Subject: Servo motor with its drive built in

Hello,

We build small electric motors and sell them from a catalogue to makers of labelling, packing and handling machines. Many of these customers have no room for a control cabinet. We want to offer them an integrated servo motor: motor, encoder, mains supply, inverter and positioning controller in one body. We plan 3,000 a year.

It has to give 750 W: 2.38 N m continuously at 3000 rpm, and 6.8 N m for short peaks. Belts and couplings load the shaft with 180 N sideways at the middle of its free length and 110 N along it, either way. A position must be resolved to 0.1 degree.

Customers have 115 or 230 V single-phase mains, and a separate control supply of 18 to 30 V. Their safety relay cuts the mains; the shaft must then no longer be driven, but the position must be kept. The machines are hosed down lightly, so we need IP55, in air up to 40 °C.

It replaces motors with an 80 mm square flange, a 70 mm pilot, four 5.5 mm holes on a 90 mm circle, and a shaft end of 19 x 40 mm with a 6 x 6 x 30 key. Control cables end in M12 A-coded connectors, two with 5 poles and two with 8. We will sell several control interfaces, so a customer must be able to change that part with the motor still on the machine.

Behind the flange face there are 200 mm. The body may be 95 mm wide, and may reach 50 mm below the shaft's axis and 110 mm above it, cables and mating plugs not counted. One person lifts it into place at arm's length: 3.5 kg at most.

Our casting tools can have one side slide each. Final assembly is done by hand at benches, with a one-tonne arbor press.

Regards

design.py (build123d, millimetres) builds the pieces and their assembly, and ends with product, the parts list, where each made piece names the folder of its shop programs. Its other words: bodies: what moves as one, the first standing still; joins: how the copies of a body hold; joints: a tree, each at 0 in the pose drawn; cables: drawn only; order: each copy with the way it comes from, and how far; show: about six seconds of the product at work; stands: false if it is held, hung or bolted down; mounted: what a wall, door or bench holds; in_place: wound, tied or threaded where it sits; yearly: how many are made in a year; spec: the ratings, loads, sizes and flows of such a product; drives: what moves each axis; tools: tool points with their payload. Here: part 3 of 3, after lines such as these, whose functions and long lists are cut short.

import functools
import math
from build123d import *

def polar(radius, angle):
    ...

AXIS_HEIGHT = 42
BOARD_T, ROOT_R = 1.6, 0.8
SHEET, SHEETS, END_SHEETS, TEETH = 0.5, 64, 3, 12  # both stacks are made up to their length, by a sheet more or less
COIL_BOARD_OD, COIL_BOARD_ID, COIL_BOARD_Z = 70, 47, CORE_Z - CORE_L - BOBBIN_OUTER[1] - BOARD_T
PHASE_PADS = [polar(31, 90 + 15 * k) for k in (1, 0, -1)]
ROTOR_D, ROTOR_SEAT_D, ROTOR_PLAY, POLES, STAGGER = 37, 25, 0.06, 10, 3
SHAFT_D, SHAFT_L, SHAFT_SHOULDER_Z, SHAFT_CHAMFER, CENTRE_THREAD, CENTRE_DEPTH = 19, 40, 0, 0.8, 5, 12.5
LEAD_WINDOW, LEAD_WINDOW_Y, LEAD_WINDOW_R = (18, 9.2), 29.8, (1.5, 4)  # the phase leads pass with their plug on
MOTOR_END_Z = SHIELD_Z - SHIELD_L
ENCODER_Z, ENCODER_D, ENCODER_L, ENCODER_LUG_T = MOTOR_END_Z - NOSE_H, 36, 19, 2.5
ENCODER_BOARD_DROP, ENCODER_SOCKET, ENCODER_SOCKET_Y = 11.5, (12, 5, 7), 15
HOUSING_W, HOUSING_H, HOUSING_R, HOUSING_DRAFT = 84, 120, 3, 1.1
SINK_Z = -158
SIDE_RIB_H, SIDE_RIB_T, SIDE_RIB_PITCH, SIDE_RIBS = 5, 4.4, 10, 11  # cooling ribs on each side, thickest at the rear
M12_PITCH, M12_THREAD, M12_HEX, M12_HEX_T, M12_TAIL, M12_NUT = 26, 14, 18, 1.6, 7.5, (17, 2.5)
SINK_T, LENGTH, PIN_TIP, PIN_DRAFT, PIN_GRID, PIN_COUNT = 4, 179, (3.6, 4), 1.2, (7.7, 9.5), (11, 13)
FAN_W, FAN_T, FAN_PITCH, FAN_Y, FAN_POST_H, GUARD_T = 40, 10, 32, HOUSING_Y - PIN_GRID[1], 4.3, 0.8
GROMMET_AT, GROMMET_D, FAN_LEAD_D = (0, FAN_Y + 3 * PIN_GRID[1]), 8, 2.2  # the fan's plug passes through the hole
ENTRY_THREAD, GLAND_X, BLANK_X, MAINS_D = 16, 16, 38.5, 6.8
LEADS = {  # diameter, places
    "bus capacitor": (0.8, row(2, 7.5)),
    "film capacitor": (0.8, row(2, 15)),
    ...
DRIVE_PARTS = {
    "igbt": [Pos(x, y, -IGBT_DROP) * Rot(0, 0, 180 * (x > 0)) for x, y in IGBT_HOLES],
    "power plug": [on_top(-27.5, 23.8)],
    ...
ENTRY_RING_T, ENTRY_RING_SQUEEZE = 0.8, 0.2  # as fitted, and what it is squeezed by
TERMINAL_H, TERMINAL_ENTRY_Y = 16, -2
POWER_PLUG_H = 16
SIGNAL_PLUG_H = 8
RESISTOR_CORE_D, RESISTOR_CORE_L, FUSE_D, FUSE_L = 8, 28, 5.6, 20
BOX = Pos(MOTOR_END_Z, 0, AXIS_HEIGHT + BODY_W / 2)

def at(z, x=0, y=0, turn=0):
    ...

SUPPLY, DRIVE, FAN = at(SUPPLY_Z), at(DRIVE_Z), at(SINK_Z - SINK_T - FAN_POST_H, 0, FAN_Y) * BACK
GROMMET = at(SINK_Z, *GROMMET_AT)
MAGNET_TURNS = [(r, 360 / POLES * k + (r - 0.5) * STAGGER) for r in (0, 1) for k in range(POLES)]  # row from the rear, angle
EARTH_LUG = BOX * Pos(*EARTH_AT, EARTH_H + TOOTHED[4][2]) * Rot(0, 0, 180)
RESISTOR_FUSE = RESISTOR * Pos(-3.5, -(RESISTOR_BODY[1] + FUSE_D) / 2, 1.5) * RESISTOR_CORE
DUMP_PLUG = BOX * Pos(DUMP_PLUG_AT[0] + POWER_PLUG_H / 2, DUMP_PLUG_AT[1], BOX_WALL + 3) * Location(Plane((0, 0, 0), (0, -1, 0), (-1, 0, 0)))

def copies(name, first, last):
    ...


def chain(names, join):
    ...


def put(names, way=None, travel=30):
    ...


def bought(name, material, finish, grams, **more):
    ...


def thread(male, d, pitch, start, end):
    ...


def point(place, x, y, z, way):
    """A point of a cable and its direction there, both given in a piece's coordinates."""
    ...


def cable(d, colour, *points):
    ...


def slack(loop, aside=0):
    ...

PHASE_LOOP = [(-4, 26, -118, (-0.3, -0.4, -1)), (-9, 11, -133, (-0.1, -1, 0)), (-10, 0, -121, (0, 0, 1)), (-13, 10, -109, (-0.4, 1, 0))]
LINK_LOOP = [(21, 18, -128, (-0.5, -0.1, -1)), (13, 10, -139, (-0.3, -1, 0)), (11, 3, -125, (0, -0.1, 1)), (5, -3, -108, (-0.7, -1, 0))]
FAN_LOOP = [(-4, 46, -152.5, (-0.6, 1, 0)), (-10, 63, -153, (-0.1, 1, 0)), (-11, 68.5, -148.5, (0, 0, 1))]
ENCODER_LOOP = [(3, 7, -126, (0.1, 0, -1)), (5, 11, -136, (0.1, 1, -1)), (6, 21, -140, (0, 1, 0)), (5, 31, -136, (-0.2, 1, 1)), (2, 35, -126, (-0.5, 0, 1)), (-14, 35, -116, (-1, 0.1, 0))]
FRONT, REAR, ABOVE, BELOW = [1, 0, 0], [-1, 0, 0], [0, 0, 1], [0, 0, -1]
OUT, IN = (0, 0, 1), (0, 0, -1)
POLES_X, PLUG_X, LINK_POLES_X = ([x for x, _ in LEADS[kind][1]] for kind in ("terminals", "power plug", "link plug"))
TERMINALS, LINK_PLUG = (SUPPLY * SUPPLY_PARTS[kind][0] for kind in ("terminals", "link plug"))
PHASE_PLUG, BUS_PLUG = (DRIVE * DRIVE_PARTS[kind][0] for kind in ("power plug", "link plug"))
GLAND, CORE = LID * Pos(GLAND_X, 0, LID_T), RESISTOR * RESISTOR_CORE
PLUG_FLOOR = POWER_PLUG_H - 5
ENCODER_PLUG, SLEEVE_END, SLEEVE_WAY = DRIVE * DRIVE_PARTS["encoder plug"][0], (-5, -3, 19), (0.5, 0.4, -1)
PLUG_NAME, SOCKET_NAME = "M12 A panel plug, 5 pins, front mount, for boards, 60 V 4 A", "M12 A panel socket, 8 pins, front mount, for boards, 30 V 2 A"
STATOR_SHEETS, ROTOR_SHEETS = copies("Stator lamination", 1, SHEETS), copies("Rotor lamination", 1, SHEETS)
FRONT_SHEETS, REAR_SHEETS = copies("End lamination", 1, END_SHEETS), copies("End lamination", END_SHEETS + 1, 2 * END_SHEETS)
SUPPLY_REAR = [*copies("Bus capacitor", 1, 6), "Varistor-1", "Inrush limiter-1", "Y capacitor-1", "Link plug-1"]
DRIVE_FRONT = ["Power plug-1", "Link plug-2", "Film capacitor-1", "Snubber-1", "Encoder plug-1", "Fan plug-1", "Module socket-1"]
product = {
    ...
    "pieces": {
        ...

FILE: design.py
        "Blanking plug": bought("blanking plug M16 x 1.5, slotted, nylon, IP68", "pa6", "black plastic", 1.6, threads=[thread(True, ENTRY_THREAD, 1.5, ENTRY_RING_T, -6)]),
        "Entry ring": bought("flat sealing ring M16, 16 x 19 x 1, nbr", "rubber", "black rubber", 0.1),
        "Warning label": bought("polyester label 36 x 9 x 0.2, self-adhesive, printed: mains off, then wait 3 minutes before opening", "PET", "yellow plastic", 0.1),
        "M12 plug shell": bought(PLUG_NAME, "brass, nickel plated", "nickel", 9, threads=[thread(True, M12_THREAD, 1, 0, -M12_TAIL)]),
        "M12 plug insert": bought(PLUG_NAME, "pa66", "dark grey plastic", 1.8),
        "M12 socket shell": bought(SOCKET_NAME, "brass, nickel plated", "nickel", 9, threads=[thread(True, M12_THREAD, 1, 0, -M12_TAIL)]),
        "M12 socket insert": bought(SOCKET_NAME, "pa66", "grey plastic", 2.4),
        "Connector O-ring": {"bought": "ORING 14x1"},
        "Connector nut": bought("lock nut of an M12 panel connector, M14 x 1, hexagon 17, nickel-plated brass", "brass", "nickel", 2.3, threads=[thread(False, M12_THREAD, 1, 0, M12_NUT[1])]),
        "Tie bolt": {"bought": "ISO4762 M4x70"},
        "Encoder screw": {"bought": "ISO4762 M2.5x8"},
        "Disc screw": {"bought": "ISO4762 M3x8"},
        "Housing screw": {"bought": "ISO7380 M4x12"},
        "Box screw": {"bought": "ISO7045 M3x10"},
        "Board screw": {"bought": "ISO7045 M3x6"},
        "IGBT screw": {"bought": "ISO7045 M3x8"},
        "Sink screw": {"bought": "ISO7380 M4x12", "finish": "blackened steel"},
        "Fan screw": {"bought": "ISO7380 M3x16", "finish": "blackened steel"},
        "Resistor screw": {"bought": "ISO4762 M2.5x6"},
        "Earth screw": {"bought": "ISO7045 M4x8"},
        "Lid screw": {"bought": "ISO10642 M2.5x10", "finish": "blackened steel"},
        "Module screw": {"bought": "ISO10642 M2.5x8"},
    },
    "bodies": {
        "frame": ["Flange-1"],
        "rotor": ["Shaft-1", "Key-1", *copies("Balancing plate", 1, 2), *ROTOR_SHEETS, *copies("Magnet", 1, 2 * POLES), "Magnet wrap-1",
                  "Front bearing inner ring-1", "Rear bearing inner ring-1", "Shaft circlip-1", "Encoder disc-1", "Disc screw-1"],
        "fan": ["Fan rotor-1"],
    },
    "joins": [
        *chain(FRONT_SHEETS[::-1] + STATOR_SHEETS + REAR_SHEETS, "glue"), *chain(ROTOR_SHEETS, "glue"),  # bonding varnish, baked
        *chain(["Flange-1", "Winding frame-1", FRONT_SHEETS[-1]], "glue"), [REAR_SHEETS[-1], "Rear shield-1", "glue"],  # flange sealant that stays soft and parts again
        *[[name, "Shaft-1", "glue"] for name in ROTOR_SHEETS],  # retaining compound takes up the play of bore and tab
        *[[f"Magnet-{k + 1}", f"Balancing plate-{k // POLES + 1}", "glue"] for k in range(2 * POLES)],  # each lies in epoxy on the 32 laminations under it, which carry its torque
        *[["Magnet wrap-1", name, "glue"] for name in copies("Balancing plate", 1, 2)],
        *[[name, "Shaft-1", "press"] for name in ("Balancing plate-1", "Balancing plate-2", "Front bearing inner ring-1", "Rear bearing inner ring-1", "Key-1")],
        ["Shaft seal-1", "Flange-1", "press"], ["Dowel-1", "Flange-1", "press"], ["Dowel-2", "Rear shield-1", "press"],
        ["Disc screw-1", "Shaft-1", "glue"],  # thread locker; the screws inside the motor and on the boards and fan get it too
        *[[name, "Coil board-1", "solder"] for name in copies("Coil", 1, TEETH)],
        *[[name, "Supply board-1", "solder"] for name in (*SUPPLY_REAR, "Choke core-1", "Rectifier-1", "Spring terminals-1")],  # capacitors and choke are also bedded in silicone
        *[[name, "Drive board-1", "solder"] for name in (*DRIVE_FRONT, *copies("IGBT", 1, 6))],
        *[[name, "Module board-1", "solder"] for name in ("Module plug-1", *copies("M12 plug insert", 1, 2), *copies("M12 socket insert", 1, 2))],
        *[[f"M12 {kind} insert-{n}", f"M12 {kind} shell-{n}", "press"] for kind in ("plug", "socket") for n in (1, 2)],  # sold as one, pressed in and potted
        ["Barrier-1", "Module socket-1", "glue"], ["Resistor fuse-1", "Resistor case-1", "glue"],  # silicone adhesive
        ["Rectifier pad-1", "Rectifier-1", "glue"], ["Resistor plug-1", "Terminal box-1", "glue"], ["Lid gasket-1", "Lid-1", "glue"], ["Warning label-1", "Lid-1", "glue"],  # these and the following are self-adhesive
        *[[name, "Heat sink-1", "glue"] for name in ("Sink gasket-1", "Sensor pad-1")],
        *[[name, "Housing-1", "glue"] for name in ("Front gasket-1", "Module gasket-1", *copies("Wall liner", 1, 3))],
    ],
    "joints": [
        {"name": "shaft", "type": "hinge", "on": "frame", "moves": "rotor", "at": [0, 0, AXIS_HEIGHT], "axis": FRONT},
        {"name": "fan", "type": "hinge", "on": "frame", "moves": "fan", "at": [SINK_Z - SINK_T - FAN_POST_H, 0, AXIS_HEIGHT + FAN_Y], "axis": REAR},
    ],
    "drives": [
        {"joint": "shaft", "by": ["Coil-1", "Magnet-1"], "rated": 2.38, "peak": 6.8, "speed": 18000, "brake": False},
        {"joint": "fan", "by": ["Fan frame-1", "Fan rotor-1"], "rated": 0.001, "peak": 0.002, "speed": 36000, "brake": False},  # switched by the controller, but no axis
    ],
    "tools": [{"on": "Shaft-1", "at": [SHAFT_L / 2, 0, AXIS_HEIGHT], "payload_kg": 18.3}],
    # Rails:
    #   mains 230 V 7 A or 115 V 12 A (15 A at 90 V), cores of 1.5 mm2: gland, spring terminals 2 and 3, fuse T16A, inrush limiter, varistor, choke, X2 capacitor and rectifier on the supply board
    #     for 115 V a wire link from terminal 3 to terminal 1 makes rectifier and capacitors a voltage doubler
    #   earth: its own screw in the terminal box, then over bare, machined faces to housing, shield and heat sink, and over toothed washers and the tie bolts to the flange
    #     a Y2 capacitor leads from the bus's minus to a screw of the supply board, and gives the choke something to work against
    #   bus 325 V, 3 A (9 A peak): three pairs of capacitors in series, 840 uF, four-pole link to the drive board
    #   control 18 to 30 V, 0.5 A, its minus on the housing: M12 plug, module board, module socket; the drive board makes 5 V, and from that 3.3 V and an isolated 15 V for the gates
    #     7 mm of bare board, bridged only by parts with reinforced insulation, part it from the bus
    # Loads and sensors:
    #   motor, 0.59 N m/A, 4 A (12.5 A peak): six IGBTs behind isolated gate drivers; blue, white and red leads to the coil board
    #   braking resistor, 5.6 A pulses at 380 V, 9 W in the mean: chopper on the drive board, link, terminals 4 to 6, resistor plug; its own fuse opens if the chopper sticks
    #   encoder, 5 V: eight-core lead to the encoder plug; phase currents, bus voltage and the heat sink's temperature are sensed on the drive board
    #     the controller works out the heat of winding and resistor from their currents, and learns the encoder's angle to the poles in the final test
    #   fan, 24 V 0.05 A: twin lead through the grommet to the fan plug
    #   stop: the machine's relay cuts the mains; the 24 V stay on and keep the position
    #     the gate drivers are released only by a current taken from the mains, on the link's fourth pole: 0.1 s after the stop, or at once at 24 A in the bus, they are blocked
    #     the controller then empties the bus into the resistor, to under 60 V in 0.1 s; without the 24 V the bleeders take 135 s
    "cables": [
        cable(MAINS_D, "black rubber", point(GLAND, 0, 0, -3, OUT), point(GLAND, 0, 0, 24, OUT), point(GLAND, -7, 0, 40, (-0.72, 0, 0.7)), point(GLAND, -22, 0, 48.5, (-0.95, 0, 0.3))),
        *[cable(2.4, colour, point(GLAND, -1, y, -3, IN), point(TERMINALS, x, TERMINAL_ENTRY_Y, TERMINAL_H, IN), point(TERMINALS, x, TERMINAL_ENTRY_Y, TERMINAL_H - 7, IN))
          for colour, y, x in (("brown plastic", -1.3, POLES_X[1]), ("blue plastic", 1.3, POLES_X[2]))],
        cable(2.4, "#9ab520 plastic", point(GLAND, 1.4, 0, -3, IN), point(EARTH_LUG, 13, 0, 2, (-1, 0, 0)), point(EARTH_LUG, 8, 0, 2, (-1, 0, 0))),
        *[cable(1.6, colour, point(TERMINALS, pole, TERMINAL_ENTRY_Y, TERMINAL_H - 7, OUT), point(TERMINALS, pole, TERMINAL_ENTRY_Y, TERMINAL_H, OUT), point(DUMP_PLUG, x, 0, POWER_PLUG_H, IN), point(DUMP_PLUG, x, 0, PLUG_FLOOR, IN))
          for colour, pole, x in zip(("red plastic", "black plastic", "brown plastic"), POLES_X[3:], PLUG_X[::-1])],
        cable(1.4, "red plastic", point(DUMP_PLUG, PLUG_X[2], 0, 0, IN), point(BOX, 39, -18, 12, (-0.2, 0, 1)), point(BOX, 28, -15.5, 18.5, (-1, 0.3, 0)), point(BOX, 15, -6, 16.5, (0, 1, 0)),
              point(RESISTOR_FUSE, 0, 0, -FUSE_L / 2, OUT)),
        cable(1.4, "red plastic", point(RESISTOR_FUSE, 0, 0, FUSE_L / 2, OUT), point(BOX, 50, 3.5, 15.5, (0, 1, 0)), point(CORE, 0, 0, RESISTOR_CORE_L / 2, IN)),
        cable(1.4, "brown plastic", point(DUMP_PLUG, PLUG_X[0], 0, 0, IN), point(BOX, 38.5, -7, 13, (-0.2, 0.1, 1)), point(BOX, 29, -4, 22, (-1, 0.6, 0.3)), point(BOX, 20, 8, 23.5, (-1, 0.6, -0.1)),
              point(BOX, 13.5, 9.5, 19, (0, 0, -1)), point(CORE, 0, 0, -RESISTOR_CORE_L / 2, OUT)),
        *[cable(1.8, colour, point(at(COIL_BOARD_Z), x, y, 0, IN), point(at(MOTOR_END_Z), 0.55 * x, LEAD_WINDOW_Y, 0, IN), point(SUPPLY, 0.35 * x, LEAD_WINDOW_Y - 1, 0, IN),
                *slack(PHASE_LOOP, 0.35 * x), point(PHASE_PLUG, pole, 0, POWER_PLUG_H, IN), point(PHASE_PLUG, pole, 0, PLUG_FLOOR, IN))
          for colour, (x, y), pole in zip(("blue plastic", "white plastic", "red plastic"), PHASE_PADS, PLUG_X)],
        *[cable(1.8, colour, point(LINK_PLUG, x, 0, PLUG_FLOOR, OUT), point(LINK_PLUG, x, 0, POWER_PLUG_H, OUT), *slack(LINK_LOOP, -0.4 * x),
                point(BUS_PLUG, x, 0, POWER_PLUG_H, IN), point(BUS_PLUG, x, 0, PLUG_FLOOR, IN))
          for colour, x in zip(("red plastic", "brown plastic", "black plastic", "orange plastic"), LINK_POLES_X)],

        cable(3.4, "black rubber", point(at(ENCODER_Z), 0, ENCODER_SOCKET_Y - 2, -ENCODER_BOARD_DROP - BOARD_T - ENCODER_SOCKET[2], IN), *slack(ENCODER_LOOP),
              point(ENCODER_PLUG, *SLEEVE_END, SLEEVE_WAY)),
        *[cable(0.8, f"{colour} plastic", point(ENCODER_PLUG, SLEEVE_END[0] + x / 7, *SLEEVE_END[1:], SLEEVE_WAY), point(ENCODER_PLUG, x, 0, SIGNAL_PLUG_H, IN))
          for colour, (x, _) in zip(("yellow", "blue", "orange", "green", "grey", "white", "black", "red"), LEADS["encoder plug"][1])],
        *[cable(1, colour, point(FAN, -x, FAN_W / 2, FAN_T / 2, (0, 1, 0)), point(GROMMET, x, 0, -SINK_T - 1, OUT), point(GROMMET, x, 0, 1, OUT), *slack(FAN_LOOP, x),
                point(DRIVE * DRIVE_PARTS["fan plug"][0], -2 * x, -3.75, 2.5, (0, 1, 0)))
          for colour, x in (("red plastic", -0.5), ("black plastic", 0.5))],
        cable(FAN_LEAD_D, "black rubber", point(GROMMET, 0, 0, -SINK_T - 2, OUT), point(GROMMET, 0, 0, 2, OUT)),  # a glue-lined shrink sleeve makes them round and tight in the grommet, which comes and goes with the fan
    ],
    "order": [
        {"group": "stator", "steps": [
            put(STATOR_SHEETS[0]), *[put(name, REAR, 5) for name in STATOR_SHEETS[1:] + REAR_SHEETS], *[put(name, FRONT, 5) for name in FRONT_SHEETS],
            put(copies("Slot liner", 1, TEETH), REAR, 40), put(copies("Tooth insulator", 1, TEETH), FRONT, 20), put(copies("Tooth insulator", TEETH + 1, 2 * TEETH), REAR, 20),
            *[{"put": [name], "in_place": "wound"} for name in copies("Coil", 1, TEETH)], put("Coil board-1", REAR, 10)]},
        {"group": "shield", "steps": [put("Rear shield-1"), put(["Rear bearing inner ring-1", "Rear bearing outer ring-1"], REAR, 25), put("Bore circlip-1", REAR, 10), put("Dowel-2", FRONT, 15)]},
        {"group": "rotor", "steps": [
            put("Shaft-1"), put("Balancing plate-1", REAR, 45), *[put(name, FRONT, 100) for name in ROTOR_SHEETS],
            *[put(f"Magnet-{k + 1}", [0, *(round(v, 4) for v in polar(1, a))], 10) for k, (_, a) in enumerate(MAGNET_TURNS)], put("Balancing plate-2", FRONT, 70), {"put": ["Magnet wrap-1"], "in_place": "wound"},
            put("@shield", REAR, 45),  # a sleeve presses on the bearing's inner ring, with the drive end on the anvil
            put(["Front bearing inner ring-1", "Front bearing outer ring-1"], FRONT, 65),  # likewise, with the stub's shoulder on a hollow anvil
            put("Shaft circlip-1", REAR, 20)]},
        {"group": "housing", "steps": [put("Housing-1"), put("Front gasket-1", FRONT, 10), put("Module gasket-1", ABOVE, 10), put(copies("Wall liner", 1, 3), REAR, 75)]},
        {"group": "supply", "steps": [
            put("Supply board-1"), put(SUPPLY_REAR, REAR, 10), put(["Choke core-1", "Choke winding-1"], REAR, 10), put(["Rectifier-1", "Spring terminals-1"], FRONT, 10), put("Rectifier pad-1", FRONT, 10)]},
        {"group": "drive", "steps": [put("Drive board-1"), put(DRIVE_FRONT, FRONT, 10), put("Barrier-1", FRONT, 15), put(copies("IGBT", 1, 6), REAR, 10)]},
        {"group": "sink", "steps": [
            put("Heat sink-1"), put(["Fan frame-1", "Fan rotor-1"], REAR), put("Grommet-1", REAR, 30), put("Fan guard-1", REAR), put(copies("Fan screw", 1, 4), REAR),
            put(["Sink gasket-1"], FRONT, 20), put([*copies("Thermal pad", 1, 2), "Sensor pad-1"], FRONT, 20), put("@drive", FRONT, 20), put(copies("Board screw", 5, 9), FRONT), put(copies("IGBT screw", 1, 6), FRONT, 40)]},
        {"group": "lid", "steps": [
            put("Lid-1"), put("Lid gasket-1", BELOW, 10), put(copies("Entry ring", 1, 2), ABOVE, 10), put(["Gland body-1", "Gland seal-1", "Gland cap-1"], ABOVE, 15), put("Blanking plug-1", ABOVE, 15), put("Warning label-1", ABOVE, 10)]},
        {"group": "module", "steps": [
            put("Module plate-1"), put(copies("Connector O-ring", 1, 4), ABOVE, 10),
            *[step for k, (kind, n) in enumerate((("plug", 1), ("plug", 2), ("socket", 1), ("socket", 2)))
              for step in (put([f"M12 {kind} shell-{n}", f"M12 {kind} insert-{n}"], ABOVE, 20), put(f"Connector nut-{k + 1}", BELOW, 20))],
            put("Module board-1", BELOW, 10), put("Module plug-1", BELOW, 10)]},
        put("Flange-1"), put("Wave washer-1", REAR), put("Dowel-1", REAR), put("Winding frame-1", REAR), put("@stator", REAR), put("@rotor", REAR, 110),
        put(copies("Toothed washer", 2, 5), REAR, 15), put(copies("Tie bolt", 1, 4), REAR, 90), put("Shaft seal-1", FRONT, 50), put("Key-1", ABOVE, 10),
        put(["Encoder base-1", "Encoder board-1", "Encoder socket-1", "Encoder disc-1"], REAR, 20), put([*copies("Encoder screw", 1, 2), "Disc screw-1"], REAR), put("Encoder cap-1", REAR, 20),
        put("Terminal box-1", ABOVE, 10), put("@housing", REAR), put(copies("Box washer", 1, 2), REAR, 90), put([*copies("Housing screw", 1, 4), *copies("Box screw", 1, 2)], REAR, 90),
        put("@supply", REAR, 90), put(copies("Board screw", 1, 4), REAR, 80), put("@sink", REAR, 60), put(copies("Sink screw", 1, 4), REAR, 35),
        put(["Resistor case-1", "Braking resistor-1"], ABOVE), put(["Resistor plug-1", "Toothed washer-1"], ABOVE), put("Earth lug-1", ABOVE), put([*copies("Resistor screw", 1, 2), "Earth screw-1"], ABOVE),
        put("Resistor fuse-1", ABOVE), put("@lid", ABOVE, 20), put(copies("Lid screw", 1, 4), ABOVE, 20), put("@module", ABOVE, 40), put(copies("Module screw", 1, 2), ABOVE, 20),
    ],
    "show": [
        {"move": {"shaft": 90, "fan": 360}, "seconds": 0.8}, {"move": {"shaft": 180, "fan": 720}, "seconds": 0.8}, {"move": {"shaft": -180, "fan": 1260}, "seconds": 1.4},
        {"move": {"shaft": 1080, "fan": 2520}, "seconds": 3, "steady": True},
    ],
    "stands": False,
    "mounted": ["Flange-1"],
    "spec": {
        "grams": 3100, "size": [LENGTH + SHAFT_L, HOUSING_W + 2 * SIDE_RIB_H, None], "volts": 230, "watts": 746, "ip": 55, "mates": [["Flange-1", "PCD 90"]],
        "loads": [{"on": "Shaft-1", "newtons": 180, "way": BELOW, "at": [SHAFT_L / 2, 0, AXIS_HEIGHT]}, {"on": "Shaft-1", "newtons": 110, "way": REAR, "at": [SHAFT_L, 0, AXIS_HEIGHT]},
                  {"joint": "shaft", "newton_metres": 6.8}],
    },
}
